We supply school technology rooms and want to sell a small four-axis palletizing arm as a kit. Pupils will finish building it, screw it to a board and stack blocks with it.

1. Volume is 1,000 kits a year. Parts and labour should stay under 80 euros a kit, without controller and gripper.
2. It must carry 300 g at the tool, gripper included, anywhere in its working area.
3. Our grippers hang 60 mm below the tool face. With one fitted, the arm must pick blocks off the board from 150 to 250 mm out from its turning axis.
4. The arm must turn through at least 150 degrees on its base, and the tool through at least 150 degrees. A loaded quarter turn on the base may take 1 s.
5. The tool must stay level within 2 degrees wherever the arm goes. Blocks must land within 5 mm of the same spot.
6. It works under a shelf, so no part may rise above 350 mm in any position. The arm may weigh 900 g at most.
7. Our boards are drilled for four 3.5 mm wood screws on a 59 mm square.
8. Our grippers take M3 screws from below on a 22 mm circle, at 45 degree steps except along one diameter. Along that diameter their top has a slot 7 mm wide and 8 mm deep.
9. Our controller gives 6 V at up to 10 A, and four 50 Hz pulse outputs on three-pin headers of 2.54 mm pitch.
10. It runs indoors, picking and placing through a 45-minute lesson.
11. Pupils have hex keys, screwdrivers and small spanners. Anything that needs a press or heat is done before packing.
12. We are a plastic sheet shop with routers. Our thickest sheet is 20 mm, there is no money for moulds, and two people do the bench work.

**Design reasoning**

**What 300 g asks of a small arm**

The load is 2.9 N. The far block sets the lengths: at 250 mm out, with a 60 mm gripper, the tool face must come down to 60 mm. The shelf limits them from above. I take a shoulder 105 mm up, an upper arm of 140 and a forearm of 152, with the tool axis 24 ahead of the wrist pivot.

With the upper arm 61 degrees forward of upright and the tool face 60 mm up, the tool stands 7 + 122 + 124 + 24 = 277 mm out. With the upper arm upright and the forearm raised 14 degrees, the highest point is the wrist's ear: 105 + 140 + 37 + 31 = 313 mm.

**Keeping the elbow's load off the shoulder**

The plain layout puts a motor on the elbow. The shoulder then holds the load over both links: 2.94 N x (0.122 + 0.149) m = 0.80 N m, before any weight of the arm. I put both motors in the turret instead. The right one turns a 51 mm crank, and a 140 mm rod joins it to the forearm's tail. This parallelogram lets the crank alone set the forearm's slope, and the load asks only 2.94 x 0.122 = 0.36 N m of the shoulder.

A motor at the wrist could keep the tool level, but the controller's four outputs are already spoken for. Two more parallelograms do it: a rod from the left cheek to a triangle on the elbow axis, and a second from the triangle to the wrist. Pupils can see why the tool stays level.

**Four drives from one 6 V supply**

Steppers would need drivers that the controller lacks. Hobby servos plug straight in and suit the price.

- **Elbow:** load and wrist ask 0.333 kg x 9.81 x 0.152 m = 0.50 N m with the forearm level, and the forearm brings it to about 0.52. A standard servo of 13 kgf cm stalls at 1.27 N m, so this is 41%.
- **Shoulder:** leaning fully forward, it needs about the same.
- **Waist:** a quarter turn in 1 s needs 6.3 rad/s². The load's inertia at full reach is 0.3 x 0.303² = 0.0275 kg m², so it takes 0.17 N m, and the arm adds to that. Peak speed is 180 degrees a second, against 350 unloaded.
- **Tool:** turning a block takes a few thousandths of a newton metre. A 9 g micro servo stalls at 0.16.

Starting together, they draw 3 x 2.5 + 0.7 = 8.2 A.

**Sheet for everything**

Moulds for 23 different plastic pieces are out of reach, and the shop routes sheet. Aluminium is about twice as dense as PVC and slower to cut. So the plastic pieces are all rigid PVC: 3 mm for the cheeks, the arm's plates and the rods, 4 to 6 for the flange, shoulder hub, holders, retaining ring and base plate, 12 for the crank, 12.7 and 20 for the rest of the waist. Inside corners have a radius to suit the cutter.

Paired 3 mm plates on brass standoffs make each arm stiff: 18 mm apart in the upper arm, 10 in the forearm, which lies inside it. Plain holes would save 14 small bearings, but 0.1 mm of play at the crank pin becomes 0.3 mm at the wrist. The flanged bearings press into seats 0.08 mm under size.

**A waist that spares its servo**

At full reach the load alone tilts the turret with 2.94 x 0.303 = 0.9 N m. Hung on the servo, that would bend a shaft 5.9 mm across. One 6004 bearing carries it instead. Its outer ring is clamped in a drum of three rings under the deck. Its inner ring is clamped between a neck and a hub by one M5 screw from below.

The waist servo sits shaft down in the deck and turns with it, while its horn is fast to the hub. The spline can slide 0.4 mm, so the servo takes no thrust. That float has to cover the heights of the stack, so the two thick rings and the deck are faced to 12 mm.

**Torque without relying on friction**

Each standard horn is a cross in a close pocket. Two dowels join the shoulder hub to the arm plate: 1.27 / 0.024 = 53 N each at stall. A tail on this hub meets a screw in the left cheek at 30 degrees behind upright. A second such screw, in an ear of the right cheek, stops the crank when the forearm is 14 degrees above level. It stands 38 mm behind the shoulder axis, so a stalled servo presses on it with 1.27 / 0.038 = 33 N.

The crank pin is an M4 screw standing out from the crank. With crank and upper arm kept 40 to 140 degrees apart, the rod pulls at most with 0.52 / (0.051 x sin 40°) = 16 N. It acts 12.5 mm from the nut, which gives about 65 MPa in the thread, or about 160 at stall.

A stainless steel axle lies in both upper arm plates and in the crank. It floats between the horns' centre screws, and lines up the two sides.

**The tool end**

The micro servo hangs shaft down between two routed holders, which carry its tabs on lips. The 32 mm flange takes the servo's two-armed horn in a groove. Its six M3 holes are tapped, because socket heads above it would strike the servo's gear boss. The two horn screws end 6 mm below the tool face, inside the gripper's slot.

**Leads**

The controller stands apart, so no lead passes through the waist. The side servos' leads enter through slots in the cheeks. The tool's lead runs inside both arms, with slack for their movement. All four are tied in a loop behind the turret.

**Building it**

The shop presses bearings and dowels, sets the threaded inserts, drills out the screw holes in the horns and packs the bearing ring with its hub fitted. Pupils then:

1. Screw the drum and deck together, fit the waist servo, bring up the foot from below, and screw the base plate to the board.
2. Stack the arm from left to right on its standing pivot screws.
3. Screw the left cheek to the deck, on its dowels.
4. Slide in the right side on the axle, and only then tighten its screws. Its 5 mm holes let the axle centre it.
5. Close the crank pin behind the drive rod with a shim and a thin nut, then lay and tie the leads.

To change a side servo, the cable ties are cut, the crank pin's thin nut is undone, and the right side and the axle come off first, as the axle covers the horns' centre screws. Then the centre screw and four tab screws free it.

**Check against the brief**

- **Cost:** not costed. Flat routed parts, hobby servos and small stock bearings serve it, but parts and labour must still be added up against 80 euros, and the bench hours for 1,000 kits against two people's year.
- **Load of 300 g:** met on torque, at 41% of stall in the worst positions. The micro servo's shaft, from which the load hangs, is to be tested.
- **Blocks from 150 to 250 mm:** met, about 130 to 277 mm.
- **Turning:** met, 180 degrees nominal at waist and tool, and about 170 in practice. The 1 s quarter turn is to be tested.
- **Level within 2 degrees:** to be tested. The linkage is exact, but its clearances are not.
- **Same spot within 5 mm:** to be tested. Servo gear play is estimated at 4 mm at the wrist, and the single waist bearing can rock a little, so the margin is thin. All the play must be summed at the block, 60 mm below the tool face; if it passes 5 mm, servos with tighter gears are needed.
- **Height:** met, 313 mm at most. With only the controller to hold it back, the forearm could rise to 30 degrees above level and put the ear at 105 + 140 + 76 + 31 = 352 mm, so the crank meets its stop at 14 degrees.
- **Mass:** met on estimates of 660 to 740 g; to be weighed.
- **Board, gripper and controller:** met, with 4 mm holes on the 59 mm square, M3 threads on the 22 mm circle, and 8.2 A of 10.
- **A 45-minute lesson:** to be tested. Picking and placing should suit the servos, but holding the load still for minutes heats them.
- **Hand tools:** met. The shop does the pressing, heating and drilling. The tapped sleeves must be held against their screws' locking patches, and fingers can't do that on a round one: an M3 patch can resist with 0.4 N m, or 160 N at the rim of a 5 mm sleeve. So each tapped sleeve has two flats for a spanner, 4 mm apart on M3 and 5 on M4, at the price of a milling cut.

Some weak spots stay open. There are no brakes, so the arm sinks when power is cut. The brief doesn't say whether that is allowed above pupils' hands; if not, shoulder and elbow need brakes or balancing springs. Only the controller keeps crank and upper arm 40 to 140 degrees apart, clear of the positions where the linkage folds flat. Stops between the two, at both ends of that range, aren't in the model yet, and must be added before release. The micro servo's plain bush and plastic gears carry the tool, so blocks should be gripped near their middle. Unscrewed from its board, the arm tips when it reaches out loaded. With pupils around it that can't be left to chance, so the base plate is screwed to the board at the end of step 1, before there is an arm to tip.

design.py (build123d, millimetres) builds the pieces and their assembly, and ends with product, the parts list, where each made piece names the folder of its shop programs. Its other words: bodies: what moves as one, the first standing still; joins: how the copies of a body hold; joints: a tree, each at 0 in the pose drawn; stops: copies that meet at the end of a range; loops: pins that close a linkage; cables: drawn only; order: each copy with the way it comes from, and how far; show: about six seconds of the product at work; stands: false if it is held, hung or bolted down; mounted: what a wall, door or bench holds; carries: the load of its use; yearly: how many are made in a year; spec: the ratings, loads, sizes and flows of such a product; drives: what moves each axis; tools: tool points with their payload. Part 1 of 2:

FILE: design.py
"""Four-axis desktop palletizer of routed grey PVC sheet, driven by four hobby servos.

The arm reaches toward -x; its left side faces -y. Plates are drawn flat, thickness along z.
"""

from collections import defaultdict
from functools import cache
from math import cos, radians, sin

from build123d import *


# ---------------------------------------------------------------- linkage
SHOULDER = (-7, 105)  # x from the waist axis, height
UPPER_ARM = 140
FOREARM = 152
CRANK = 51  # crank and forearm tail
REAR_ARM, REAR_ANGLE = 38.5, 27.5  # cheek ear and rear corner of the triangle
FRONT_ARM, FRONT_ANGLE = 38, 140  # front corner of the triangle and wrist ear
TOOL_REACH = 24  # flange axis ahead of the wrist pivot

BASE_TURN, ARM_ANGLE, CRANK_ANGLE, FLANGE_TURN = 65, 69, 0, 85

# ---------------------------------------------------------------- sheet and holes
THIN, FLANGE_T, HUB_T, MEDIUM, CRANK_T, THICK, HEAVY = 3, 4, 5, 6, 8, 12, 20
INSIDE_R = 1.6  # inside corners, for a 3 mm cutter
BROAD_R = 3.2  # inside corners of the drum, for a 6 mm cutter
FINE_R = 1.1  # inside corners of the triangle, for a 2 mm cutter
LEAD_IN = 0.3
PRESS = 0.08  # bearing seats are this much under size: 1% of strain in the smallest
M2_FIT, M3_PIVOT, M4_PIVOT = 2.1, 3.1, 4.1
M25_CLEAR, M3_CLEAR, M4_CLEAR, M5_CLEAR = 2.7, 3.4, 4.5, 5.5
M4_FLOAT = 5  # lets the axle centre the right cheek before its screws are tightened
HORN_PILOT, HORN_PILOT_DEPTH, HORN_CLEAR = 1.75, 8, 2.4  # for ST2.2 and M2 screws
DOWEL_D, DOWEL_PRESS, DOWEL_FIT, DOWEL_WAY, DOWEL_SPARE = 3, 2.97, 3.02, 3.1, 0.5  # ISO 2338 pins, their holes, and the room beyond their ends
CHEEK_DOWEL, HUB_DOWEL, NECK_DOWEL, DRUM_DOWEL = 6, 8, 12, 30  # lengths

# ---------------------------------------------------------------- bought parts
PIVOT_BEARING = (3, 8, 3)  # MF83ZZ: bore, outside, width
ELBOW_BEARING = (4, 8, 3)  # MF84ZZ
AXLE_BEARING = (6, 10, 3)  # MF106ZZ
WAIST_BEARING = (20, 42, 12)  # 6004
RIM, RIM_PLAY = 0.6, 0.1  # height and width of the small bearings' flanges, which lie sunk in the plates
# Headed heat-set inserts: thread, hole, length, head and its height. Their knurls are 0.7 over the hole, and melt into its wall
DRUM_INSERT, HUB_INSERT, INSERT_PLAY = (4, 5.6, 5.6, 7.1, 0.9), (5, 6.4, 9.5, 7.9, 1.1), 0.2
SHIM = 1  # bears on a bearing's inner ring only
WASHER_M2, WASHER_M3, WASHER_M4, NUT_M3, THIN_NUT_M4 = 0.3, 0.5, 0.5, 2.4, 2
STANDOFF_AF = 4.7

# Standard servo; heights from the face of its tabs that bears on the work
SERVO_L, SERVO_W, SERVO_OFFSET = 40.7, 19.7, 10
SERVO_TAB_L, SERVO_TAB_T = 53.6, 2.5
SERVO_RIB_SPAN, SERVO_RIB_W, SERVO_RIB_H = 50, 2, 1  # a rib stands on that face of each tab, between its holes
SERVO_PITCH = (49, 10)
SERVO_BOTTOM, SERVO_TOP, SERVO_BOSS, SERVO_SPLINE = -29.1, 7.5, 10, 13.8
SERVO_WINDOW = (SERVO_L + 0.4, SERVO_W + 0.4)  # locates the case
SERVO_NOTCHES = (SERVO_RIB_SPAN + 1, 2 * INSIDE_R)  # in both ends of the window: they clear the ribs, so that the tabs lie flat
SERVO_TILT = -20.5
SERVO_LEAD = (-14.4, 0, SERVO_BOTTOM + 5)
CASE_SCREW_PITCH, CASE_SCREW_SEAT, CASE_SCREW_L = (36.4, 15.2), SERVO_BOTTOM + 1.2, 25
SPLINE_D, SPLINE_TEETH = 5.9, 25
HORN_SPAN, HORN_ARM, HORN_T, HORN_SCREW_R = 28, 6, 2, 9  # cross horn, whose arms drive the flanks of a pocket
HORN_FACE, HORN_GRIP = SERVO_SPLINE + 1, 0.02  # the pocket is this much tight on each flank

# Micro servo (SG90 case); heights from the bottom of its case
MICRO_L, MICRO_W, MICRO_OFFSET = 23, 12.2, 5.5
MICRO_TAB_L, MICRO_TAB_Z, MICRO_TAB_T = 32.2, 15.9, 2.4
MICRO_TOP, MICRO_BOSS, MICRO_SPLINE = 22.3, 26.5, 29
MICRO_SPLINE_D, MICRO_TEETH = 4.8, 20
MICRO_LEAD_Z = 4.5
MICRO_SCREW_PITCH, MICRO_SCREW_SEAT, MICRO_SCREW_L = (20, 9.2), 0.5, 18
MICRO_HORN_T, MICRO_HORN_HUB, MICRO_HORN_TIP, HORN_PLAY = 1.5, 7, 4, 0.1

# Leads: three flat cores, and three-pin plugs of 2.54 pitch
CORE, PIN_PITCH = 1.5, 2.54
PLUG_L, PLUG_W, PLUG_T = 14, 7.7, 2.6
COUPLING_L, SOCKET_L, SOCKET_WALL = 23, 18, 0.8
TIE_W, TIE_T, TIE_OPENING = 2.5, 0.9, (4 * CORE + 0.6, 3 * CORE + 0.6)

# ---------------------------------------------------------------- base and waist
BASE_HALF, BASE_ROUND, BASE_TAIL = 35.5, 33, 61.5
BASE_HOLE, BASE_PITCH = 4, 59
NECK_D, NECK_FLUTE_D, NECK_FLUTE_DEPTH = 35, 8, 0.9
NECK_RECESS_D, NECK_RECESS = 12.5, 3.5  # for the head of the neck screw
FOOT_DOWEL_R, JOURNAL_DOWEL_R, JOURNAL_DOWEL_DEPTH = 13, 6.6, 5
COLLAR_D, COLLAR_T = 26, 1  # bear on the inner ring only
JOURNAL_D, SPIGOT_D = WAIST_BEARING[0] - 0.02, WAIST_BEARING[0] + 0.04  # the neck slips into the bore, the hub is pressed in
DRUM_D, DRUM_SCREW_R, DRUM_LOBE_R = 56.6, 26, 5
DRUM_BORE, DRUM_SHOULDER = 37.5, 2  # bears on the outer ring only
DRUM_NIP = 0.2  # stays open over the retaining ring, so that it clamps the outer ring
DRUM_DOWEL_R, DRUM_DOWEL_OUT = 24.6, 3
DECK_HALF, DECK_FRONT, DECK_REAR, DECK_TOP = 30.5, -32, 42, 61
DECK_RELIEF_D, DECK_RELIEF = 24, 2  # clears the horn's screws
DECK_THREAD, DECK_PILOT = 10, 12.5  # depths of the M4 holes in the edges
# The waist horn has no centre screw. Its spline slides, so the bearing alone takes the thrust:
# the float covers four machined heights of 0.05 each way, and 0.15 of the servo's
SPLINE_FLOAT = 0.4
DECK_Z = DECK_TOP - THICK
BEARING_RING_Z = DECK_Z - 2 * THICK
DRUM_Z = BEARING_RING_Z - DRUM_NIP - MEDIUM
BEARING_TOP = BEARING_RING_Z + THICK - DRUM_SHOULDER
BEARING_Z = BEARING_TOP - WAIST_BEARING[2]
DRUM_RECESS_D, DRUM_RECESS = WAIST_BEARING[1] + 0.2, DRUM_Z + MEDIUM - BEARING_Z  # pilots the retaining ring on the bearing
WAIST_HORN_Z = DECK_TOP - HORN_FACE - SPLINE_FLOAT
WAIST_HUB_Z = WAIST_HORN_Z + HORN_T - HEAVY
JOURNAL_L, SPIGOT_L = MEDIUM + HEAVY - BEARING_Z, BEARING_TOP - WAIST_HUB_Z
JOURNAL_DOWEL_Z = MEDIUM + HEAVY - JOURNAL_DOWEL_DEPTH
FOOT_SOCKET, HUB_SOCKET = NECK_DOWEL - MEDIUM + DOWEL_SPARE, JOURNAL_DOWEL_Z + NECK_DOWEL - WAIST_HUB_Z + DOWEL_SPARE
DRUM_SOCKET = DRUM_DOWEL_OUT + DOWEL_SPARE

# ---------------------------------------------------------------- turret, from the shoulder axis
CHEEK_R, CHEEK_EAR_R, CHEEK_FRONT, CHEEK_REAR = 21, 8, -7, 35.5
CHEEK_FOOT = DECK_Z - SHOULDER[1]
CHEEK_SCREWS = [(x, CHEEK_FOOT + THICK / 2) for x in (0, 30)]
CHEEK_DOWELS = [(x, CHEEK_FOOT + THICK / 2) for x in (6, 24)]  # left cheek only
CHEEK_DOWEL_OUT, CHEEK_SOCKET = 1.8, 2
LEAD_SLOT, LEAD_SLOT_SIZE = (29.5, -31), (9, 3.6)
STOP_SCREW = (-6.4, -33.8)
DISC_R = 20
STOP_TAIL, STOP_TAIL_ANGLE, STOP_TAIL_R = 37.5, 210, 4.3
SHOULDER_STOP = -9  # the hub's tail meets the stop screw
ELBOW_STOP, CRANK_STOP = -14, (38, -20.85)  # the crank's lower edge meets a screw in the right cheek's ear
HUB_DOWEL_R = 12
CRANK_END_R = 7.5
CRANK_BOSS_D = 14  # gives the axle 6 mm of seat beyond the horn's screw

# ---------------------------------------------------------------- arms
ARM_GAP, FOREARM_GAP, TRIANGLE_GAP = 18, 10, 2
ELBOW_R, ARM_HEEL_R = 11, 13.5
ARM_STANDOFFS = [(30, 5), (100, 5)]
ARM_WINDOW, ARM_WINDOW_SIZE = (69.7, 6), (26.5, 12)
NOSE_R, TAIL_R = 7.5, 9
FOREARM_STANDOFFS = [(-109, 5), (20, 11)]
FOREARM_SLOTS = [((-80, 9.7), 18.5), ((-15.5, 15.5), 25)]  # middle, length
FOREARM_SLOT_W, FOREARM_SLOT_ANGLE = 6.2, 4
TRIANGLE_HUB_R, TRIANGLE_END_R = 10.5, 7.8
TRIANGLE_BARS = [(6.4, 1.2), (8, 2.3), (7, 1.2)]  # rear, top, front: width, and how far each is set outward
ROD_W, ROD_END_R, ROD_NECK, ROD_CRANK = 6.4, 6.4, 11, 6.7

# ---------------------------------------------------------------- wrist, from its pivot
WRIST_R, WRIST_EAR_R, WRIST_NOSE_R, WRIST_FLOOR = 8, 6.8, 4.7, -11.3
WRIST_PITCH, WRIST_STANDOFF_Z = 29, -5.6
WRIST_MIDDLE = -TOOL_REACH - MICRO_OFFSET
WRIST_STANDOFFS = [(WRIST_MIDDLE + s * WRIST_PITCH / 2, WRIST_STANDOFF_Z) for s in (-1, 1)]
HOLDER_LOBE_R, HOLDER_DROP = 4.3, 8.4
HOLDER_EYE = (5.6, STANDOFF_AF + 0.1)  # keys each standoff with a flat toward the servo's tab
HOLDER_PLAY, TAB_PLAY = 0.1, 0.2  # beside the case, and over the tabs
HOLDER_WALL, HOLDER_JAW = (ARM_GAP - MICRO_W) / 2 - HOLDER_PLAY, MICRO_L / 2 + HOLDER_PLAY
HOLDER_LIP = -STANDOFF_AF / 2 - TAB_PLAY - MICRO_TAB_T  # under the standoffs' axes
PAD, PAD_T, PAD_SQUEEZE = (16, 5), 1.5, 0.5  # a foam pad in each holder grips the case
PAD_SEAT = (ARM_GAP - MICRO_W) / 2 - PAD_T + PAD_SQUEEZE
MICRO_Z = WRIST_STANDOFF_Z + HOLDER_LIP + MICRO_TAB_T + MICRO_TAB_Z  # the tabs lie on the lips
FLANGE_D, FLANGE_HOLE, FLANGE_HOLE_R, FLANGE_SCREW_R, FLANGE_BORE = 32, 3, 11, 8, 5
FLANGE_Z = MICRO_Z - MICRO_SPLINE - FLANGE_T

# ---------------------------------------------------------------- planes across the arm (y of each plate's right face)
CHEEK_OUT = DECK_HALF + THIN
ARM_Y = -4.5  # middle of upper arm, forearm and wrist
ARM_LEFT_Y, ARM_RIGHT_Y = ARM_Y - ARM_GAP / 2, ARM_Y + ARM_GAP / 2 + THIN
FOREARM_LEFT_Y, FOREARM_RIGHT_Y = ARM_Y - FOREARM_GAP / 2, ARM_Y + FOREARM_GAP / 2 + THIN
HUB_Y = ARM_LEFT_Y - THIN
TRIANGLE_Y = HUB_Y - TRIANGLE_GAP
UPPER_ROD_Y = TRIANGLE_Y - THIN - SHIM
LOWER_ROD_Y = TRIANGLE_Y - THIN - 3
DRIVE_ROD_Y = FOREARM_RIGHT_Y - THIN - SHIM
CRANK_Y = 22.2
HORN_Y = CHEEK_OUT - HORN_FACE
HUB_POCKET, CRANK_POCKET = HUB_T - HUB_Y - HORN_Y, CRANK_Y - HORN_Y
HUB_BORE = 9  # clears the axle bearing's inner ring
AXLE_D, AXLE_L = AXLE_BEARING[0] - 0.02, 33.5  # floats 0.6 between the heads of the two horns' screws
AXLE_SEAT = AXLE_BEARING[0] + 0.05  # in the crank


# ================================================================ drawing helpers
def polar(radius, angle, centre=(0, 0)):
    return (centre[0] + radius * cos(radians(angle)), centre[1] + radius * sin(radians(angle)))


def local(centre, angle, point):
    """A point of a link that stands at centre and is turned by angle."""
    return polar(point[1], angle + 90, polar(point[0], angle, centre))


REAR_PIVOT, FRONT_PIVOT = polar(REAR_ARM, REAR_ANGLE), polar(FRONT_ARM, FRONT_ANGLE)
SERVO_HOLES = [(SERVO_OFFSET + i * SERVO_PITCH[0] / 2, j * SERVO_PITCH[1] / 2) for i in (-1, 1) for j in (-1, 1)]
CASE_SCREWS = [(SERVO_OFFSET + i * CASE_SCREW_PITCH[0] / 2, j * CASE_SCREW_PITCH[1] / 2) for i in (-1, 1) for j in (-1, 1)]
CHEEK_SERVO_HOLES = [local((0, 0), SERVO_TILT, p) for p in SERVO_HOLES]
HORN_HOLES = [polar(HORN_SCREW_R, a) for a in range(0, 360, 90)]
MICRO_SCREWS = [(MICRO_OFFSET + i * MICRO_SCREW_PITCH[0] / 2, j * MICRO_SCREW_PITCH[1] / 2) for i in (-1, 1) for j in (-1, 1)]
FOOT_DOWELS = [polar(FOOT_DOWEL_R, a) for a in (0, 180)]
JOURNAL_DOWELS = [polar(JOURNAL_DOWEL_R, a) for a in (90, 270)]
DRUM_DOWELS = [polar(DRUM_DOWEL_R, a) for a in (120, 240)]
HUB_DOWELS = [polar(HUB_DOWEL_R, a) for a in (45, 225)]
DRUM_HOLES = [polar(DRUM_SCREW_R, a) for a in range(60, 360, 120)]
FLANGE_HOLES = [polar(FLANGE_HOLE_R, a) for a in range(0, 360, 45) if a % 180]
DECK_EDGE_X, DECK_DOWEL_X = ([SHOULDER[0] + x for x, _ in places] for places in (CHEEK_SCREWS, CHEEK_DOWELS))
DECK_SOCKET = CHEEK_DOWEL - CHEEK_DOWEL_OUT + DOWEL_SPARE
UP = (Align.CENTER, Align.CENTER, Align.MIN)
DOWN = (Align.CENTER, Align.CENTER, Align.MAX)


def area(*corners, mode=Mode.ADD):
    """Adds to the open sketch a polygon of (x, y) or (x, y, corner radius)."""
    with BuildSketch() as polygon:
        with BuildLine():
            FilletPolyline(*[c[:2] for c in corners], radius=[c[2] if len(c) > 2 else 0 for c in corners], close=True)
        make_face()
    add(polygon.sketch, mode=mode)


def discs(radius, *centres, mode=Mode.ADD):
    with Locations(*centres):
        Circle(radius, mode=mode)


def inside_corners(plan):
    """The sharp corners of an open sketch that a round cutter can't reach."""
    face, found = plan.face(), []
    for vertex in face.vertices():
        at = Vector(vertex)
        ways = [e.tangent_at(0) if (e @ 0 - at).length < 1e-5 else -e.tangent_at(1) for e in face.edges() if not e.is_closed and min((e @ 0 - at).length, (e @ 1 - at).length) < 1e-5]
        if len(ways) == 2 and (ways[0] + ways[1]).length > 0.1 and not face.is_inside(at + (ways[0] + ways[1]).normalized() * 0.05):
            found.append(vertex)
    return found


def drill(diameter, *centres):
    """Through holes along z in the open part."""
    with Locations(*centres):
        Hole(diameter / 2)


def bore(diameter, z, *centres, depth=None, down=True):
    """Fitting holes with a lead-in, from the face at height z."""
    with Locations(*[Pos(x, y, z) * Rot(0 if down else 180, 0, 0) for x, y in centres]):
        Cylinder(diameter / 2, depth or THICK, align=DOWN, mode=Mode.SUBTRACT)
        Cone(diameter / 2, diameter / 2 + LEAD_IN, LEAD_IN, align=DOWN, mode=Mode.SUBTRACT)


def seat(bearing):
    return bearing[1] - PRESS


def rim_pocket(bearing):
    return bearing[1] + 2 * (RIM + RIM_PLAY)


def inlay(bearing, z, *centres):
    """Seats for flanged bearings that are pressed in flush with the face at height z."""
    down = z > 0
    floor = z - RIM if down else RIM
    with Locations(*[(x, y, z) for x, y in centres]):
        Cylinder(rim_pocket(bearing) / 2, 2 * RIM, mode=Mode.SUBTRACT)
    bore(seat(bearing), floor, *centres, down=down)


def insert_seat(insert, z, *centres):
    """Holes for headed inserts that are set flush with the face at height z."""
    _, hole, _, head, height = insert
    with Locations(*[(x, y, z) for x, y in centres]):
        Cylinder((head + INSERT_PLAY) / 2, 2 * height, mode=Mode.SUBTRACT)
    drill(hole, *centres)


def horn_plan(grip=0):
    with BuildSketch() as plan:
        for turn in (0, 90):
            SlotOverall(HORN_SPAN - 2 * grip, HORN_ARM - 2 * grip, rotation=turn)
        fillet(inside_corners(plan), HORN_ARM / 2 + grip)
    return plan.sketch


def horn_pocket(part, z, depth):
    """A pocket for the cross horn, with a lead-in, in the face at height z."""
    extrude(Pos(0, 0, z) * horn_plan(HORN_GRIP), depth, dir=(0, 0, -1 if z > 0 else 1), mode=Mode.SUBTRACT)
    face = part.faces().filter_by(Plane.XY).sort_by_distance((0, 0, z)).filter_by(lambda f: abs(f.center().Z - z) < 1e-6)[0]
    chamfer(face.inner_wires()[0].edges(), LEAD_IN)


def servo_window(angle):
    with Locations(Location(polar(SERVO_OFFSET, angle), angle)):
        RectangleRounded(*SERVO_WINDOW, INSIDE_R, mode=Mode.SUBTRACT)
        SlotOverall(*SERVO_NOTCHES, mode=Mode.SUBTRACT)


# ================================================================ base and waist
@cache
def make_base_plate():
    foot = [(12, 26), (19, BASE_HALF, 3), (BASE_HALF, BASE_HALF, 3.5), (BASE_HALF, 19, 3), (26, 12)]
    with BuildPart() as part:
        with BuildSketch() as plan:
            Circle(BASE_ROUND)
            for side in (1, -1):
                area(*[(-x, side * y, *r) for x, y, *r in foot])
                area(*[(x, side * y, *r) for x, y, *r in foot])
            with BuildLine():
                Polyline((52, 30.5), (41, 30.5), (35, 20.5), (25, 20.5), (25, -20.5), (35, -20.5), (41, -30.5), (52, -30.5))
                ThreePointArc((52, -30.5), (BASE_TAIL, 0), (52, 30.5))
            make_face()
            fillet(inside_corners(plan), INSIDE_R)
        extrude(amount=MEDIUM)
        with GridLocations(BASE_PITCH, BASE_PITCH, 2, 2):
            Hole(BASE_HOLE / 2)
        Cylinder(NECK_RECESS_D / 2, NECK_RECESS, align=UP, mode=Mode.SUBTRACT)
        drill(M5_CLEAR, (0, 0))
        bore(DOWEL_PRESS, 0, *FOOT_DOWELS, down=False)
    return part.part


@cache
def make_neck():
    """Stands on the base plate; its collar and journal carry the inner ring of a 6004."""
    with BuildPart() as part:
        with BuildSketch():
            Circle(NECK_D / 2)
            with PolarLocations((NECK_D + NECK_FLUTE_D) / 2 - NECK_FLUTE_DEPTH, 4, start_angle=45):
                Circle(NECK_FLUTE_D / 2, mode=Mode.SUBTRACT)
        extrude(amount=HEAVY - JOURNAL_L - COLLAR_T)
        Cylinder(COLLAR_D / 2, HEAVY - JOURNAL_L, align=UP)
        Cylinder(JOURNAL_D / 2, HEAVY, align=UP)
        chamfer(part.edges().filter_by(GeomType.CIRCLE).sort_by(Axis.Z)[-1], LEAD_IN)
        drill(M5_CLEAR, (0, 0))
        bore(DOWEL_FIT, 0, *FOOT_DOWELS, depth=FOOT_SOCKET, down=False)
        bore(DOWEL_PRESS, HEAVY, *JOURNAL_DOWELS, depth=JOURNAL_DOWEL_DEPTH)
    return part.part


@cache
def make_waist_hub():  # clamps the inner ring and carries the fixed horn
    with BuildPart() as part:
        with Locations((0, 0, HEAVY)):
            Cylinder(NECK_D / 2, HEAVY - SPIGOT_L - COLLAR_T, align=DOWN)
            Cylinder(COLLAR_D / 2, HEAVY - SPIGOT_L, align=DOWN)
            Cylinder(SPIGOT_D / 2, HEAVY, align=DOWN)
        chamfer(part.edges().filter_by(GeomType.CIRCLE).sort_by(Axis.Z)[0], LEAD_IN)
        horn_pocket(part, HEAVY, HORN_T)
        insert_seat(HUB_INSERT, HEAVY - HORN_T, (0, 0))
        with Locations(*[(x, y, HEAVY) for x, y in HORN_HOLES]):
            Hole(HORN_PILOT / 2, HORN_PILOT_DEPTH)
        bore(DOWEL_FIT, 0, *JOURNAL_DOWELS, depth=HUB_SOCKET, down=False)
    return part.part


def drum_plan():
    with BuildSketch() as plan:
        Circle(DRUM_D / 2)
        discs(DRUM_LOBE_R, *DRUM_HOLES)
        fillet(inside_corners(plan), BROAD_R)
    return plan.sketch


@cache
def make_retaining_ring():
    with BuildPart() as part:
        extrude(drum_plan(), MEDIUM)
        bore(DRUM_RECESS_D, MEDIUM, (0, 0), depth=DRUM_RECESS)
        drill(DRUM_BORE, (0, 0))
        insert_seat(DRUM_INSERT, 0, *DRUM_HOLES)
        bore(DOWEL_FIT, MEDIUM, *DRUM_DOWELS, depth=DRUM_SOCKET)
    return part.part


@cache
def make_bearing_ring():  # seat and shoulder for the outside of a 6004
    with BuildPart() as part:
        extrude(drum_plan(), THICK)
        bore(seat(WAIST_BEARING), 0, (0, 0), depth=THICK - DRUM_SHOULDER, down=False)
        drill(DRUM_BORE, (0, 0))
        drill(M4_PIVOT, *DRUM_HOLES)
        bore(DOWEL_PRESS, 0, *DRUM_DOWELS, down=False)
    return part.part


@cache
def make_spacer_ring():
    with BuildPart() as part:
        extrude(drum_plan(), THICK)
        drill(DRUM_BORE, (0, 0))
        drill(M4_PIVOT, *DRUM_HOLES)
        bore(DOWEL_WAY, 0, *DRUM_DOWELS, down=False)
    return part.part


@cache
def make_deck():
    front, rear = SHOULDER[0] + CHEEK_FRONT, SHOULDER[0] + CHEEK_REAR
    with BuildPart() as part:
        with BuildSketch():
            with BuildLine():
                ThreePointArc((front, DECK_HALF), (DECK_FRONT, 0), (front, -DECK_HALF))
                Line((front, -DECK_HALF), (rear, -DECK_HALF))
                ThreePointArc((rear, -DECK_HALF), (DECK_REAR, 0), (rear, DECK_HALF))
                Line((rear, DECK_HALF), (front, DECK_HALF))
            make_face()
            servo_window(0)
        extrude(amount=THICK)
        Cylinder(DECK_RELIEF_D / 2, DECK_RELIEF, align=UP, mode=Mode.SUBTRACT)
        drill(M4_PIVOT, *DRUM_HOLES)
        drill(3, *SERVO_HOLES)
        bore(DOWEL_FIT, 0, *DRUM_DOWELS, depth=DRUM_SOCKET, down=False)
        with Locations(*[Pos(x, -DECK_HALF, THICK / 2) * Rot(90, 0, 0) for x in DECK_DOWEL_X]):
            Cylinder(DOWEL_PRESS / 2, DECK_SOCKET, align=DOWN, mode=Mode.SUBTRACT)
        with Locations(*[Pos(x, side * DECK_HALF, THICK / 2) * Rot(-side * 90, 0, 0) for x in DECK_EDGE_X for side in (1, -1)]):
            Cylinder(4 / 2, DECK_THREAD, align=DOWN, mode=Mode.SUBTRACT)
            Cylinder(3.3 / 2, DECK_PILOT, align=DOWN, mode=Mode.SUBTRACT)
    return part.part


# ================================================================ turret
def cheek_plan(top, ear):
    """A cheek about the shoulder axis; top: its corners from the rear edge forward; ear: the middle of its ear."""
    with BuildSketch() as plan:
        Circle(CHEEK_R)
        area((-18.8, -8), (-17.6, -17, 20), (CHEEK_FRONT, -45, 12), (CHEEK_FRONT, CHEEK_FOOT, 3), (CHEEK_REAR, CHEEK_FOOT, 2), (CHEEK_REAR, -42, 60), *top)
        discs(CHEEK_EAR_R, ear)
        fillet(inside_corners(plan), 3)
        servo_window(SERVO_TILT)
        with Locations(LEAD_SLOT):
            RectangleRounded(*LEAD_SLOT_SIZE, INSIDE_R, mode=Mode.SUBTRACT)
    return plan.sketch


@cache
def make_left_cheek():
    with BuildPart() as part:
        extrude(cheek_plan([(40, 16), (34, 25), (0, 19.5)], ear=REAR_PIVOT), THIN)
        drill(M3_CLEAR, *CHEEK_SERVO_HOLES, STOP_SCREW)
        drill(M4_CLEAR, *CHEEK_SCREWS)
        drill(M3_PIVOT, REAR_PIVOT)
        with Locations(*CHEEK_DOWELS):
            Cylinder(DOWEL_FIT / 2, CHEEK_SOCKET, align=UP, mode=Mode.SUBTRACT)
    return part.part


@cache
def make_right_cheek():
    with BuildPart() as part:
        extrude(cheek_plan([(39.5, 2, 5), (9, 16)], ear=CRANK_STOP), THIN)
        drill(M3_CLEAR, *CHEEK_SERVO_HOLES, CRANK_STOP)
        drill(M4_FLOAT, *CHEEK_SCREWS)
    return part.part


@cache
def make_shoulder_hub():
    """Keys the left horn to the upper arm; its tail meets the stop screw."""
    tail = [(10, -11), (22, -6.5, 10), (STOP_TAIL, -STOP_TAIL_R), (STOP_TAIL, STOP_TAIL_R), (22, 6.5, 10), (10, 11)]
    with BuildPart() as part:
        with BuildSketch() as plan:
            Circle(DISC_R)
            area(*[(*local((0, 0), STOP_TAIL_ANGLE, c), *c[2:]) for c in tail])
            discs(STOP_TAIL_R + 0.1, polar(STOP_TAIL, STOP_TAIL_ANGLE))
            fillet(inside_corners(plan), 5)
        extrude(amount=HUB_T)
        horn_pocket(part, HUB_T, HUB_POCKET)
        bore(DOWEL_PRESS, HUB_T, *HUB_DOWELS)
        drill(HORN_CLEAR, *HORN_HOLES)
        drill(HUB_BORE, (0, 0))
    return part.part


@cache
def make_crank():
    with BuildPart() as part:
        with BuildSketch() as plan:
            Circle(DISC_R)
            area((0, 3.5), (3, -19), (CRANK, -CRANK_END_R + 0.3), (CRANK, 6.3))
            discs(CRANK_END_R, (CRANK, 0))
            fillet(inside_corners(plan), INSIDE_R)
        extrude(amount=CRANK_T)
        Cylinder(CRANK_BOSS_D / 2, THICK, align=UP)
        horn_pocket(part, 0, CRANK_POCKET)
        drill(HORN_PILOT, *HORN_HOLES)
        bore(AXLE_SEAT, THICK, (0, 0))
        drill(M4_PIVOT, (CRANK, 0))
    return part.part


@cache
def make_axle():
    """A plain pin for the bore of an MF106. It lies in both arm plates and in the crank, and is fast to neither servo."""
    with BuildPart() as part:
        Cylinder(AXLE_D / 2, AXLE_L, align=UP)
        chamfer(part.edges().filter_by(GeomType.CIRCLE), LEAD_IN)
    return part.part


# ================================================================ arms
def upper_arm_plan(disc):
    """From the shoulder along x; the bowed front edge lies toward +y."""
    with BuildSketch() as plan:
        heel, chest, knee = polar(ARM_HEEL_R, 115), (7.5, 18.3), polar(ELBOW_R, 78, (UPPER_ARM, 0))
        with BuildLine():
            ThreePointArc(chest, (60, 20.5), knee)
            RadiusArc(knee, (UPPER_ARM + ELBOW_R, 0), ELBOW_R)
            RadiusArc((UPPER_ARM + ELBOW_R, 0), polar(ELBOW_R, -98, (UPPER_ARM, 0)), ELBOW_R)
            ThreePointArc(polar(ELBOW_R, -98, (UPPER_ARM, 0)), (80, -6.6), polar(ARM_HEEL_R, -81))
            ThreePointArc(polar(ARM_HEEL_R, -81), (-ARM_HEEL_R, 0), heel)
            Line(heel, chest)
        make_face()
        if disc:
            Circle(DISC_R)
            fillet(inside_corners(plan), INSIDE_R)
        with Locations(ARM_WINDOW):
            RectangleRounded(*ARM_WINDOW_SIZE, 2, mode=Mode.SUBTRACT)
    return plan.sketch


def upper_arm(driven):
    with BuildPart() as part:
        extrude(upper_arm_plan(driven), THIN)
        inlay(AXLE_BEARING, 0 if driven else THIN, (0, 0))
        drill(M4_PIVOT, (UPPER_ARM, 0))
        drill(M3_PIVOT, *ARM_STANDOFFS)
        if driven:
            drill(M2_FIT, *HORN_HOLES)
            drill(DOWEL_FIT, *HUB_DOWELS)
    return part.part


@cache
def make_left_upper_arm():
    return upper_arm(driven=True)


@cache
def make_right_upper_arm():
    return upper_arm(driven=False)


def forearm_plate(inner_face):
    """About the elbow; the wrist lies toward -x."""
    wrist, tail = (-FOREARM, 0), (CRANK, 0)
    nose_top, nose_foot = polar(NOSE_R, 103, wrist), polar(NOSE_R, -84, wrist)
    tail_top, tail_foot = polar(TAIL_R, 83, tail), polar(TAIL_R, -106, tail)
    belly, crest = polar(ELBOW_R, -125), (-4, 27.3)
    with BuildPart() as part:
        with BuildSketch():
            with BuildLine():
                ThreePointArc(nose_top, (-78, 21), crest)
                FilletPolyline(crest, (13, 27.8), (23, 12.3), tail_top, radius=(12, 16))
                ThreePointArc(tail_top, (CRANK + TAIL_R, 0), tail_foot)
                FilletPolyline(tail_foot, (20, -0.5), polar(ELBOW_R, -55), radius=18)
                ThreePointArc(polar(ELBOW_R, -55), (0, -ELBOW_R), belly)
                FilletPolyline(belly, (-26, 5), nose_foot, radius=34)
                ThreePointArc(nose_foot, (-FOREARM - NOSE_R, 0), nose_top)
            make_face()
            for middle, length in FOREARM_SLOTS:
                with Locations(middle):
                    SlotOverall(length, FOREARM_SLOT_W, rotation=FOREARM_SLOT_ANGLE, mode=Mode.SUBTRACT)
        extrude(amount=THIN)
        inlay(ELBOW_BEARING, inner_face, (0, 0))
        inlay(PIVOT_BEARING, inner_face, tail)
        drill(M3_PIVOT, wrist, *FOREARM_STANDOFFS)
    return part.part


@cache
def make_left_forearm_plate():
    return forearm_plate(inner_face=0)


@cache
def make_right_forearm_plate():
    return forearm_plate(inner_face=THIN)


@cache
def make_triangle():
    corners = [(0, 0), REAR_PIVOT, FRONT_PIVOT]
    with BuildPart() as part:
        with BuildSketch() as plan:
            for start, end, (width, outward) in zip(corners, corners[1:] + corners[:1], TRIANGLE_BARS):
                line = Edge.make_line(start, end)
                SlotArc(Pos((line % 0).cross(Vector(0, 0, outward))) * line, width)
            Circle(TRIANGLE_HUB_R)
            fillet([corner for corner in inside_corners(plan) if corner in plan.face().inner_wires()[0].vertices()], FINE_R)
            discs(TRIANGLE_END_R, REAR_PIVOT, FRONT_PIVOT)
            fillet(inside_corners(plan), FINE_R)
        extrude(amount=THIN)
        inlay(ELBOW_BEARING, THIN, (0, 0))
        inlay(PIVOT_BEARING, 0, REAR_PIVOT, FRONT_PIVOT)
    return part.part


def rod(length, edge_a, edge_b, bearing=None):
    """A rod along x with round eyes; each edge is (angle at which it leaves the eye, x where it straightens, y)."""
    with BuildPart() as part:
        with BuildSketch():
            with BuildLine():
                for angle, x, y in (edge_a, edge_b):
                    FilletPolyline(polar(ROD_END_R, angle), (x, y), (length - x, y), polar(ROD_END_R, 180 - angle, (length, 0)), radius=15)
                ThreePointArc(polar(ROD_END_R, edge_a[0]), (-ROD_END_R, 0), polar(ROD_END_R, edge_b[0]))
                ThreePointArc(polar(ROD_END_R, 180 - edge_a[0], (length, 0)), (length + ROD_END_R, 0), polar(ROD_END_R, 180 - edge_b[0], (length, 0)))
            make_face()
        extrude(amount=THIN)
        drill(M3_PIVOT, (0, 0), (length, 0))
        if bearing:
            inlay(bearing, 0, (0, 0))
    return part.part


@cache
def make_drive_rod():
    return rod(UPPER_ARM, (70, ROD_NECK, ROD_W / 2), (-70, ROD_NECK, -ROD_W / 2), ELBOW_BEARING)


@cache
def make_upper_rod():
    return rod(FOREARM, (70, ROD_NECK, ROD_W / 2), (-70, ROD_NECK, -ROD_W / 2))


@cache
def make_lower_rod():
    return rod(UPPER_ARM, (56, 17, ROD_W / 2 - ROD_CRANK), (-103, 15, -ROD_W / 2 - ROD_CRANK), PIVOT_BEARING)


# ================================================================ wrist
def wrist_plate(tall):
    nose = WRIST_STANDOFFS[0]
    brow, chin = polar(WRIST_NOSE_R, 45, nose), polar(WRIST_NOSE_R, 225, nose)
    nape, heel = polar(WRIST_R, 140 if tall else 150), polar(WRIST_R, -78)
    ear_front, ear_rear = polar(WRIST_EAR_R, 208, FRONT_PIVOT), polar(WRIST_EAR_R, -22, FRONT_PIVOT)
    with BuildPart() as part:
        with BuildSketch() as plan:
            with BuildLine():
                ThreePointArc(nape, (WRIST_R, 0), heel)
                FilletPolyline(heel, (-15, WRIST_FLOOR), (-44.5, WRIST_FLOOR), chin, radius=(20, 5))
                ThreePointArc(chin, polar(WRIST_NOSE_R, 135, nose), brow)
                if tall:
                    FilletPolyline(brow, (-32.9, -2.6), ear_front, radius=4.5)
                    ThreePointArc(ear_front, polar(WRIST_EAR_R, 90, FRONT_PIVOT), ear_rear)
                    FilletPolyline(ear_rear, (-18.5, 3.8), nape, radius=3)
                else:
                    ThreePointArc(brow, (-28, -4.5), nape)
            make_face()
            fillet(inside_corners(plan), INSIDE_R)
        extrude(amount=THIN)
        inlay(PIVOT_BEARING, 0 if tall else THIN, (0, 0), *([FRONT_PIVOT] if tall else []))
        drill(M3_PIVOT, *WRIST_STANDOFFS)
    return part.part


@cache
def make_left_wrist_plate():
    return wrist_plate(tall=True)


@cache
def make_right_wrist_plate():
    return wrist_plate(tall=False)


@cache
def make_servo_holder():
    """One jaw of the micro servo's cradle, about the middle of the standoffs; two lips reach under the tabs."""
    half, end, jaw = WRIST_PITCH / 2, WRIST_PITCH / 2 + 3.6, HOLDER_JAW
    with BuildPart() as part:
        with BuildSketch() as plan:
            area((-end, 0), (-end, -6), (-12.3, -HOLDER_DROP), (12.3, -HOLDER_DROP), (end, -6), (end, 0))
            discs(HOLDER_LOBE_R, (-half, 0), (half, 0))
            fillet(inside_corners(plan), INSIDE_R)
        extrude(amount=MEDIUM)
        with BuildSketch(Plane.XY.offset(HOLDER_WALL)):
            area((-25, 10), (-25, HOLDER_LIP), (-jaw, HOLDER_LIP), (-jaw, -15), (jaw, -15), (jaw, HOLDER_LIP), (25, HOLDER_LIP), (25, 10))
        extrude(amount=MEDIUM, mode=Mode.SUBTRACT)
        with BuildSketch(Plane.XY.offset(PAD_SEAT)):
            with Locations((0, -HOLDER_DROP / 2)):
                RectangleRounded(*[size + 2 * HOLDER_PLAY for size in PAD], INSIDE_R)
        extrude(amount=MEDIUM, mode=Mode.SUBTRACT)
        with BuildSketch():
            with GridLocations(WRIST_PITCH, 0, 2, 1):
                RectangleRounded(*HOLDER_EYE, INSIDE_R)
        extrude(amount=MEDIUM, mode=Mode.SUBTRACT)
    return part.part


def micro_horn_plan(play):
    with BuildSketch() as plan:
        hub, tip, end = MICRO_HORN_HUB / 2 + play, MICRO_HORN_TIP / 2 + play, FLANGE_D / 2 + 10 * play
        area((-end, -tip), (0, -hub, 30), (end, -tip), (end, tip), (0, hub, 30), (-end, tip))
    return plan.sketch


@cache
def make_flange():
    """The tool holes are tapped M3: a tool's screws come from below, as the servo's gear boss leaves no room for heads above."""
    with BuildPart() as part:
        Cylinder(FLANGE_D / 2, FLANGE_T, align=UP)
        extrude(Pos(0, 0, FLANGE_T) * micro_horn_plan(HORN_PLAY), -MICRO_HORN_T, mode=Mode.SUBTRACT)
        drill(FLANGE_HOLE, *FLANGE_HOLES)
        drill(M25_CLEAR, (-FLANGE_SCREW_R, 0), (FLANGE_SCREW_R, 0))
        drill(FLANGE_BORE, (0, 0))
    return part.part


# ================================================================ bought parts
def spline(diameter, teeth):
    with BuildSketch() as plan:
        Polygon(*[polar(diameter / 2 - 0.25 * (k % 2), 180 * k / teeth) for k in range(2 * teeth)], align=None)
    return plan.sketch


def seam(length, width, x, z):
    """The fine groove where two parts of a servo's case meet."""
    with BuildPart() as groove:
        with BuildSketch(Plane.XY.offset(z)):
            with Locations((x, 0)):
                Rectangle(length + 1, width + 1)
                RectangleRounded(length - 0.4, width - 0.4, 1, mode=Mode.SUBTRACT)
        extrude(amount=0.3)
    add(groove.part, mode=Mode.SUBTRACT)


@cache
def make_servo_case():
    rear = SERVO_OFFSET + SERVO_L / 2
    with BuildPart() as part:
        with BuildSketch(Plane.XY.offset(SERVO_BOTTOM)):
            with Locations((SERVO_OFFSET, 0)):
                RectangleRounded(SERVO_L, SERVO_W, 1.5)
        extrude(amount=SERVO_TOP - SERVO_BOTTOM)
        chamfer(part.edges().group_by(Axis.Z)[0], 0.5)
        with BuildSketch(Plane.XZ):
            area((rear + 1, 3), (rear + 1, SERVO_TOP + 1), (8, SERVO_TOP + 1), (12, SERVO_TOP))
        extrude(amount=SERVO_W, both=True, mode=Mode.SUBTRACT)
        with Locations((15, 0, 0)):
            Box(20, 13, SERVO_TOP, align=UP)
        for z in (SERVO_BOTTOM + 3.5, -6):
            seam(SERVO_L, SERVO_W, SERVO_OFFSET, z)
        with Locations((0, 0, SERVO_TOP)):
            Cone(7, 5.5, SERVO_BOSS - SERVO_TOP, align=UP)
        with BuildSketch():
            with Locations((SERVO_OFFSET, 0)):
                RectangleRounded(SERVO_TAB_L, SERVO_W - 1, 1.5)
            discs(2, *SERVO_HOLES, mode=Mode.SUBTRACT)
            with Locations(*[(x + (2 if x > 0 else -2), y) for x, y in SERVO_HOLES]):
                Rectangle(4, 2.4, mode=Mode.SUBTRACT)
        extrude(amount=-SERVO_TAB_T)
        with BuildSketch():
            with Locations((SERVO_OFFSET, 0)):
                SlotOverall(SERVO_RIB_SPAN, SERVO_RIB_W)
        extrude(amount=SERVO_RIB_H)
        with Locations(SERVO_LEAD):
            Box(4.5, 6.6, 3.6, align=(Align.MIN, Align.CENTER, Align.CENTER))
        with Locations(*[(x, y, CASE_SCREW_SEAT) for x, y in CASE_SCREWS]):
            Cylinder(2.4, 2, align=DOWN, mode=Mode.SUBTRACT)
            Cylinder(1.6 / 2, CASE_SCREW_L + 1, align=UP, mode=Mode.SUBTRACT)
        with Locations((0, 0, SERVO_BOSS)):
            Hole(3.05, 8)
    return part.part


@cache
def make_servo_shaft():
    with BuildPart() as part:
        with Locations((0, 0, SERVO_BOSS + 0.2)):
            Cylinder(3, 8.15, align=DOWN)
        extrude(Pos(0, 0, SERVO_SPLINE) * spline(SPLINE_D, SPLINE_TEETH), SERVO_BOSS - SERVO_SPLINE)
        with Locations((0, 0, SERVO_SPLINE)):
            Hole(3 / 2, 6.5)
    return part.part


@cache
def make_horn():
    with BuildPart() as part:
        extrude(Pos(0, 0, HORN_FACE) * horn_plan(), -HORN_T)
        with Locations((0, 0, HORN_FACE)):
            Cylinder(4.5, HORN_FACE - SERVO_BOSS - 0.3, align=DOWN)
        extrude(Pos(0, 0, SERVO_SPLINE) * spline(SPLINE_D, SPLINE_TEETH), -5, mode=Mode.SUBTRACT)
        drill(HORN_CLEAR, *HORN_HOLES)
        drill(3.2, (0, 0))
    return part.part


@cache
def make_micro_servo_case():
    with BuildPart() as part:
        with BuildSketch():
            with Locations((MICRO_OFFSET, 0)):
                RectangleRounded(MICRO_L, MICRO_W, 0.8)
        extrude(amount=MICRO_TOP)
        chamfer(part.edges().group_by(Axis.Z)[0], 0.4)
        seam(MICRO_L, MICRO_W, MICRO_OFFSET, 5)
        with BuildSketch(Plane.XY.offset(MICRO_TAB_Z)):
            with Locations((MICRO_OFFSET, 0)):
                Rectangle(MICRO_TAB_L, MICRO_W)
                with GridLocations(28, 0, 2, 1):
                    Circle(1, mode=Mode.SUBTRACT)
                with GridLocations(31, 0, 2, 1):
                    Rectangle(3, 1.1, mode=Mode.SUBTRACT)
        extrude(amount=MICRO_TAB_T)
        with BuildSketch(Plane.XY.offset(MICRO_TOP)):
            Circle(5.8)
            discs(2.8, (6, 0))
        extrude(amount=MICRO_BOSS - MICRO_TOP)
        with Locations(*[(x, y, MICRO_SCREW_SEAT) for x, y in MICRO_SCREWS]):
            Cylinder(1.05, 1, align=DOWN, mode=Mode.SUBTRACT)
            Cylinder(1 / 2, MICRO_SCREW_L + 1, align=UP, mode=Mode.SUBTRACT)
        with Locations((0, 0, MICRO_BOSS)):
            Hole(2.5, 5)
    return part.part


@cache
def make_micro_servo_shaft():
    with BuildPart() as part:
        with Locations((0, 0, MICRO_BOSS + 0.2)):
            Cylinder(2.45, 5.15, align=DOWN)
        extrude(Pos(0, 0, MICRO_SPLINE) * spline(MICRO_SPLINE_D, MICRO_TEETH), MICRO_BOSS - MICRO_SPLINE)
        with Locations((0, 0, MICRO_SPLINE)):
            Hole(1.6 / 2, 6)
    return part.part


@cache
def make_micro_horn():
    with BuildPart() as part:
        extrude(Pos(0, 0, MICRO_SPLINE) * micro_horn_plan(0), MICRO_HORN_T)
        Cylinder(FLANGE_D / 2, 2 * MICRO_SPLINE, align=UP, mode=Mode.INTERSECT)
        with Locations((0, 0, MICRO_SPLINE)):
            Cylinder(MICRO_HORN_HUB / 2 - 0.2, MICRO_SPLINE - MICRO_BOSS - 0.3, align=DOWN)
        extrude(Pos(0, 0, MICRO_SPLINE) * spline(MICRO_SPLINE_D, MICRO_TEETH), -5, mode=Mode.SUBTRACT)
        drill(M25_CLEAR, (-FLANGE_SCREW_R, 0), (FLANGE_SCREW_R, 0))
        drill(2.2, (0, 0))
    return part.part


def shank(d, length, pointed=False):
    """Adds a screw's shank, from z = 0 down, to the open part."""
    tip = 0.8 * d if pointed else 0.12 * d
    Cylinder(d / 2, length - tip, align=DOWN)
    with Locations((0, 0, -length)):
        Cone(0.09 * d if pointed else d / 2 - tip, d / 2, tip, align=UP)


@cache
def make_socket_screw(d, length):  # ISO 4762
    head, key = {3: (5.5, 2.5), 4: (7, 3)}[d]
    with BuildPart() as part:
        Cylinder(head / 2, d, align=UP)
        chamfer(part.edges().sort_by(Axis.Z)[-1], 0.1 * d)
        shank(d, length)
        with BuildSketch(Plane.XY.offset(d)):
            RegularPolygon(key / 2, 6, major_radius=False)
        extrude(amount=-0.55 * d, mode=Mode.SUBTRACT)
    return part.part


def domed_head(diameter, rim, height, crown):
    with BuildSketch(Plane.XZ) as section:
        with BuildLine():
            Polyline((crown / 2, height), (0, height), (0, 0), (diameter / 2, 0), (diameter / 2, rim))
            RadiusArc((crown / 2, height), (diameter / 2, rim), diameter / 2)
        make_face()
    revolve(section.sketch, Axis.Z)


@cache
def make_button_screw(d, length):  # ISO 7380; the M5 has a collar
    head, rim, height, key = {3: (5.7, 0.25, 1.65, 2), 5: (11.8, 1, 2.75, 3)}[d]
    with BuildPart() as part:
        domed_head(head, rim, height, 1.25 * key)
        shank(d, length)
        with BuildSketch(Plane.XY.offset(height)):
            RegularPolygon(key / 2, 6, major_radius=False)
        extrude(amount=-0.55 * key, mode=Mode.SUBTRACT)
    return part.part


@cache
def make_pan_screw(d, length, tapping=False):  # ISO 7045, or a tapping screw
    head, height = ({2: (3.8, 1.66), 2.2: (4.2, 1.83)} if tapping else {1: (2, 0.7), 1.6: (3.2, 1.3), 2: (4, 1.6), 2.5: (5, 2.1), 3: (5.6, 2.4)})[d]
    with BuildPart() as part:
        domed_head(head, 0.45 * height, height, 0.57 * head)
        shank(d, length, tapping)
        with Locations((0, 0, height)):
            for turn in (0, 90):
                Box(0.55 * head, 0.13 * head, 0.55 * height, rotation=(0, 0, turn), align=DOWN, mode=Mode.SUBTRACT)
    return part.part

@cache
def make_nut(d, thin=False):  # ISO 4032, or ISO 4035
    flats, height = {2: (4, 1.6), 2.5: (5, 2), 3: (5.5, NUT_M3), 4: (7, THIN_NUT_M4 if thin else 3.2)}[d]
    with BuildPart() as part:
        with BuildSketch(Plane.XZ):
            area((d / 2, 0), (flats / 2, 0), (0.6 * flats, 0.08 * flats), (0.6 * flats, height - 0.08 * flats), (flats / 2, height), (d / 2, height))
        revolve(axis=Axis.Z)
        with BuildSketch():
            RegularPolygon(flats / 2, 6, major_radius=False)
        extrude(amount=height, mode=Mode.INTERSECT)
    return part.part


@cache
def make_ring(inside, outside, height):  # washers, shims and spacer sleeves
    with BuildPart() as part:
        Cylinder(outside / 2, height, align=UP)
        Hole(inside / 2)
    return part.part


@cache
def make_sleeve(d, length):
    """A round tapped sleeve with two flats for a spanner."""
    with BuildPart() as part:
        Cylinder(d / 2 + 1, length, align=UP)
        Box(d + 1, 3 * d, 3 * length, mode=Mode.INTERSECT)
        Hole(d / 2)
    return part.part


@cache
def make_insert(insert):
    """As set: the knurl lies in the hole's wall and is left undrawn."""
    thread, hole, length, head, height = insert
    with BuildPart() as part:
        Cylinder(head / 2, height, align=DOWN)
        Cylinder(hole / 2, length, align=DOWN)
        Hole(thread / 2)
    return part.part


@cache
def make_dowel(length):  # ISO 2338
    with BuildPart() as part:
        Cylinder(DOWEL_D / 2, length, align=UP)
        chamfer(part.edges().filter_by(GeomType.CIRCLE), LEAD_IN)
    return part.part


@cache
def make_pad():
    with BuildPart() as part:
        with BuildSketch():
            RectangleRounded(*PAD, INSIDE_R - HOLDER_PLAY)
        extrude(amount=PAD_T)
    return part.part


@cache
def make_standoff(length):
    with BuildPart() as part:
        with BuildSketch():
            RegularPolygon(STANDOFF_AF / 2, 6, major_radius=False)
        extrude(amount=length)
        Hole(3 / 2)
    return part.part


def race(bearing):
    """Outside diameter of a bearing's inner ring."""
    return bearing[0] + 0.32 * (bearing[1] - bearing[0])


@cache
def make_inner_ring(bearing):
    return make_ring(bearing[0], race(bearing), bearing[2])


@cache
def make_outer_ring(bearing, flanged=True):
    """Outer ring with its balls and shields, which lie below the faces."""
    inside, outside, width = bearing
    with BuildPart() as part:
        Cylinder(outside / 2, width, align=UP)
        if flanged:
            with Locations((0, 0, width)):
                Cylinder(outside / 2 + RIM, RIM, align=DOWN)
        Hole(race(bearing) / 2 + 0.03)
        with Locations((0, 0, 0), (0, 0, width)):
            Cylinder(outside / 2 - 0.13 * (outside - inside), 0.5, mode=Mode.SUBTRACT)
    return part.part


PINS = [k * PIN_PITCH for k in (-1, 0, 1)]
AHEAD = (Align.MIN, Align.CENTER, Align.CENTER)


@cache
def make_plug():
    """The cores enter at x = 0; two bevelled edges key it."""
    with BuildPart() as part:
        Box(PLUG_L, PLUG_W, PLUG_T, align=AHEAD)
        chamfer(part.edges().filter_by(Axis.X).group_by(Axis.Z)[0], 0.6)
        with Locations(*[(PLUG_L - 3, y, 0) for y in PINS]):
            Box(6, 1, 1, mode=Mode.SUBTRACT)
        with Locations(*[(7, y, PLUG_T / 2) for y in PINS]):
            Box(4, 1.6, 0.8, mode=Mode.SUBTRACT)
    return part.part


@cache
def make_coupling():
    """The wrist lead's plug, pushed home in the shrouded socket of the extension lead."""
    with BuildPart() as part:
        Box(PLUG_L, PLUG_W, PLUG_T, align=AHEAD)
        with Locations((COUPLING_L - SOCKET_L, 0, 0)):
            Box(SOCKET_L, PLUG_W + 2 * SOCKET_WALL, PLUG_T + 2 * SOCKET_WALL, align=AHEAD)
    return part.part


@cache
def make_cable_tie():
    with BuildPart() as part:
        with BuildSketch():
            RectangleRounded(TIE_OPENING[0] + 2 * TIE_T, TIE_OPENING[1] + 2 * TIE_T, 1.4)
            RectangleRounded(*TIE_OPENING, 0.5, mode=Mode.SUBTRACT)
        extrude(amount=TIE_W / 2, both=True)
        with Locations((0, TIE_OPENING[1] / 2 + 2, 0)):
            Box(4, 3, 4)
    return part.part


# ================================================================ putting it together
ELBOW = polar(UPPER_ARM, ARM_ANGLE, SHOULDER)
WRIST = polar(-FOREARM, CRANK_ANGLE, ELBOW)
CRANK_PIN, TAIL_PIN = polar(CRANK, CRANK_ANGLE, SHOULDER), polar(CRANK, CRANK_ANGLE, ELBOW)
EAR_PIN, REAR_PIN = local(SHOULDER, 0, REAR_PIVOT), local(ELBOW, 0, REAR_PIVOT)
FRONT_PIN, WRIST_EAR_PIN = local(ELBOW, 0, FRONT_PIVOT), local(WRIST, 0, FRONT_PIVOT)
TOOL = (WRIST[0] - TOOL_REACH, ARM_Y, WRIST[1] + FLANGE_Z)

LEFT, RIGHT, ABOVE, BELOW, FRONT = (0, -1, 0), (0, 1, 0), (0, 0, 1), (0, 0, -1), (-1, 0, 0)
FLIP = Rot(180, 0, 0)
places, bodies, joins, order = defaultdict(list), defaultdict(list), [], []


def at(point, y):
    return (point[0], y, point[1])


def leftward(point, y, angle=0):
    """A place in the arm's plane whose z runs from y toward the left."""
    return Pos(at(point, y)) * Rot(90, 0, 0) * Rot(0, 0, angle)


def rightward(point, y, angle=0):
    return leftward(point, y, angle) * FLIP


def fit(piece, body, *where):
    """Adds copies of a piece to a body, and gives their names."""
    names = [f"{piece}-{len(places[piece]) + k + 1}" for k in range(len(where))]
    places[piece] += where
    bodies[body] += names
    return names


def put(copies, way=None, travel=25):
    return {"put": copies, "from": way, "travel": travel} if way is not None else {"put": copies}


def group(name, *steps):
    """A sub-assembly that is built aside."""
    order.append({"group": name, "steps": list(steps)})
    return ["@" + name]


def pressed(kind, plate, inner_body, place):
    """Both rings of a bearing; the outer one is pressed into the plate."""
    body = next(name for name, copies in bodies.items() if plate[0] in copies)
    outer, inner = fit(f"{kind} bearing outer", body, place), fit(f"{kind} bearing inner", inner_body, place)
    joins.append([outer[0], plate[0], "press"])
    return outer + inner


def inlaid(kind, plate, inner_body, point, y, way):
    """The step that presses a flanged bearing, from the left or right, into a thin plate whose right face lies at y."""
    return put(pressed(kind, plate, inner_body, leftward(point, y) if way == LEFT else rightward(point, y - THIN)), way)


def servo(place, body, turn):
    """A standard servo on the turret; its shaft, turned by turn, belongs to body."""
    unit = fit("Servo case", "turret", place) + fit("Servo shaft", body, place * Rot(0, 0, turn))
    screws = fit("Servo case screw", "turret", *[place * Pos(x, y, CASE_SCREW_SEAT) * FLIP for x, y in CASE_SCREWS])
    return group(f"servo of the {body}", put(unit), put(screws, -Plane(place).z_dir, 35))


def horn(place, body, screw="Horn screw"):
    """A horn and its four screws."""
    screws = fit(screw, body, *[place * Pos(x, y, HORN_FACE - HORN_T) * FLIP for x, y in HORN_HOLES])
    return fit("Horn", body, place), screws


def with_washers(screw, washer, body, *seats):
    """Screws whose washers ride on them, so that each pair is handled as one."""
    pairs = []
    for place in seats:
        copy = fit(screw, body, place * Pos(0, 0, {"Washer M3": WASHER_M3, "Washer M4": WASHER_M4}[washer]))
        pairs += group(f"{copy[0].lower()} with washer", put(copy), put(fit(washer, body, place), -Plane(place).z_dir, 35))
    return pairs


def dowels(length, plate, body, *where):
    """Dowels that are pressed into a plate."""
    pins = fit(f"Dowel {DOWEL_D}x{length}", body, *where)
    joins.extend([pin, plate[0], "press"] for pin in pins)
    return pins


def inserts(size, plate, body, *where):
    """Inserts that are set warm, from the side away from their screws, so that their heads bear on the plate."""
    copies = fit(f"Insert {size}", body, *where)
    joins.extend([copy, plate[0], "press"] for copy in copies)
    return copies


def tab_screws(place):
    """Steps for the screws on a servo's tabs; at the lead's end they come in under the grommet."""
    screws = with_washers("Screw M3x10", "Washer M3", "turret", *[place * Pos(x, y, -SERVO_TAB_T) * FLIP for x, y in SERVO_HOLES])
    out, ahead = -Plane(place).z_dir, -Plane(place).x_dir
    return {"put": screws[:2], "path": [out * 12, ahead * 25]}, put(screws[2:], out, 35)


def cheek_screws(facing, way):
    return put(with_washers("Black screw M4x12", "Washer M4", "turret", *[facing(local(SHOULDER, 0, p), way[1] * CHEEK_OUT) for p in CHEEK_SCREWS]), way)


def side_servo(place, body, turn, way):
    """Steps that screw a servo to its cheek."""
    unit, screws = servo(place, body, turn), tab_screws(place)
    nuts = fit("Nut M3", "turret", *[place * Pos(x, y, THIN) * Rot(0, 0, 30) for x, y in SERVO_HOLES])
    return put(unit, way), *screws, put(nuts, (0, -way[1], 0), 10)


# --- waist: the servo's shaft stands still on the neck, and its case turns with the turret.
# The drum is stacked on its dowels and screwed shut; then one screw draws base plate, neck, inner ring and hub together.
base = Rot(0, 0, BASE_TURN)
waist_servo = Pos(0, 0, DECK_TOP) * FLIP
base_plate, neck = fit("Base plate", "base", base), fit("Neck", "base", Pos(0, 0, MEDIUM) * base)
waist_hub = fit("Waist hub", "base", Pos(0, 0, WAIST_HUB_Z) * base)
retaining_ring = fit("Retaining ring", "turret", Pos(0, 0, DRUM_Z))
bearing_ring = fit("Bearing ring", "turret", Pos(0, 0, BEARING_RING_Z))
deck = fit("Deck", "turret", Pos(0, 0, DECK_Z))
waist_horn, waist_horn_screws = horn(waist_servo * Pos(0, 0, SPLINE_FLOAT) * Rot(0, 0, -BASE_TURN), "base")
waist_bearing = pressed("Waist", bearing_ring, "base", Pos(0, 0, BEARING_Z))
joins.append([waist_hub[0], waist_bearing[1], "press"])
hub = group(
    "waist hub",
    put(waist_hub),
    put(inserts("M5", waist_hub, "base", Pos(0, 0, WAIST_HORN_Z)), ABOVE),
    put(waist_horn, ABOVE),
    put(waist_horn_screws, ABOVE),
)
bearing_group = group(
    "bearing ring",
    put(bearing_ring),
    put(waist_bearing, BELOW),
    put(dowels(DRUM_DOWEL, bearing_ring, "turret", *[Pos(x, y, BEARING_RING_Z - DRUM_DOWEL_OUT) for x, y in DRUM_DOWELS]), BELOW, 40),
    put(hub, ABOVE),
)
retainer = group("retaining ring", put(retaining_ring), put(inserts("M4", retaining_ring, "turret", *[Pos(x, y, DRUM_Z) * FLIP for x, y in DRUM_HOLES]), BELOW))
deck_dowels = dowels(CHEEK_DOWEL, deck, "turret", *[rightward(local(SHOULDER, 0, p), -DECK_HALF - CHEEK_DOWEL_OUT) for p in CHEEK_DOWELS])
foot = group(
    "foot",
    put(base_plate),
    put(dowels(NECK_DOWEL, base_plate, "base", *[base * Pos(p) for p in FOOT_DOWELS]), BELOW),
    put(neck, ABOVE),
    put(dowels(NECK_DOWEL, neck, "base", *[base * Pos(x, y, JOURNAL_DOWEL_Z) for x, y in JOURNAL_DOWELS]), ABOVE),
)
waist_steps = [
    put(retainer),
    put(bearing_group, ABOVE),
    put(fit("Spacer ring", "turret", Pos(0, 0, DECK_Z - THICK)), ABOVE),
    put(group("deck", put(deck), put(deck_dowels, LEFT)), ABOVE),
    put(fit("Black screw M4x45", "turret", *[Pos(x, y, DECK_TOP) for x, y in DRUM_HOLES]), ABOVE, 55),
    put(servo(waist_servo, "base", -BASE_TURN), ABOVE),
    *tab_screws(waist_servo),
    put(foot, BELOW),
    put(fit("Neck screw", "base", base * Pos(0, 0, NECK_RECESS) * FLIP), BELOW, 50),
]

# --- wrist and flange
micro_servo = Pos(TOOL[0], ARM_Y, WRIST[1] + MICRO_Z) * Rot(0, 180, 0)
tool = Pos(TOOL) * Rot(0, 0, FLANGE_TURN)
micro_shaft = tool * Pos(0, 0, FLANGE_T + MICRO_SPLINE) * FLIP
flange_holes = [tool * Pos(side * FLANGE_SCREW_R, 0, 0) for side in (1, -1)]
flange = group(
    "flange",
    put(fit("Flange", "flange", tool)),
    put(fit("Micro horn", "flange", micro_shaft), ABOVE),
    put(fit("Pan screw M2.5x10", "flange", *[h * Pos(0, 0, FLANGE_T) for h in flange_holes]), ABOVE),
    put(fit("Washer M2.5", "flange", *[h * FLIP for h in flange_holes]), BELOW),
    put(fit("Nut M2.5", "flange", *[h * Pos(0, 0, -WASHER_M3) * FLIP for h in flange_holes]), BELOW),
)
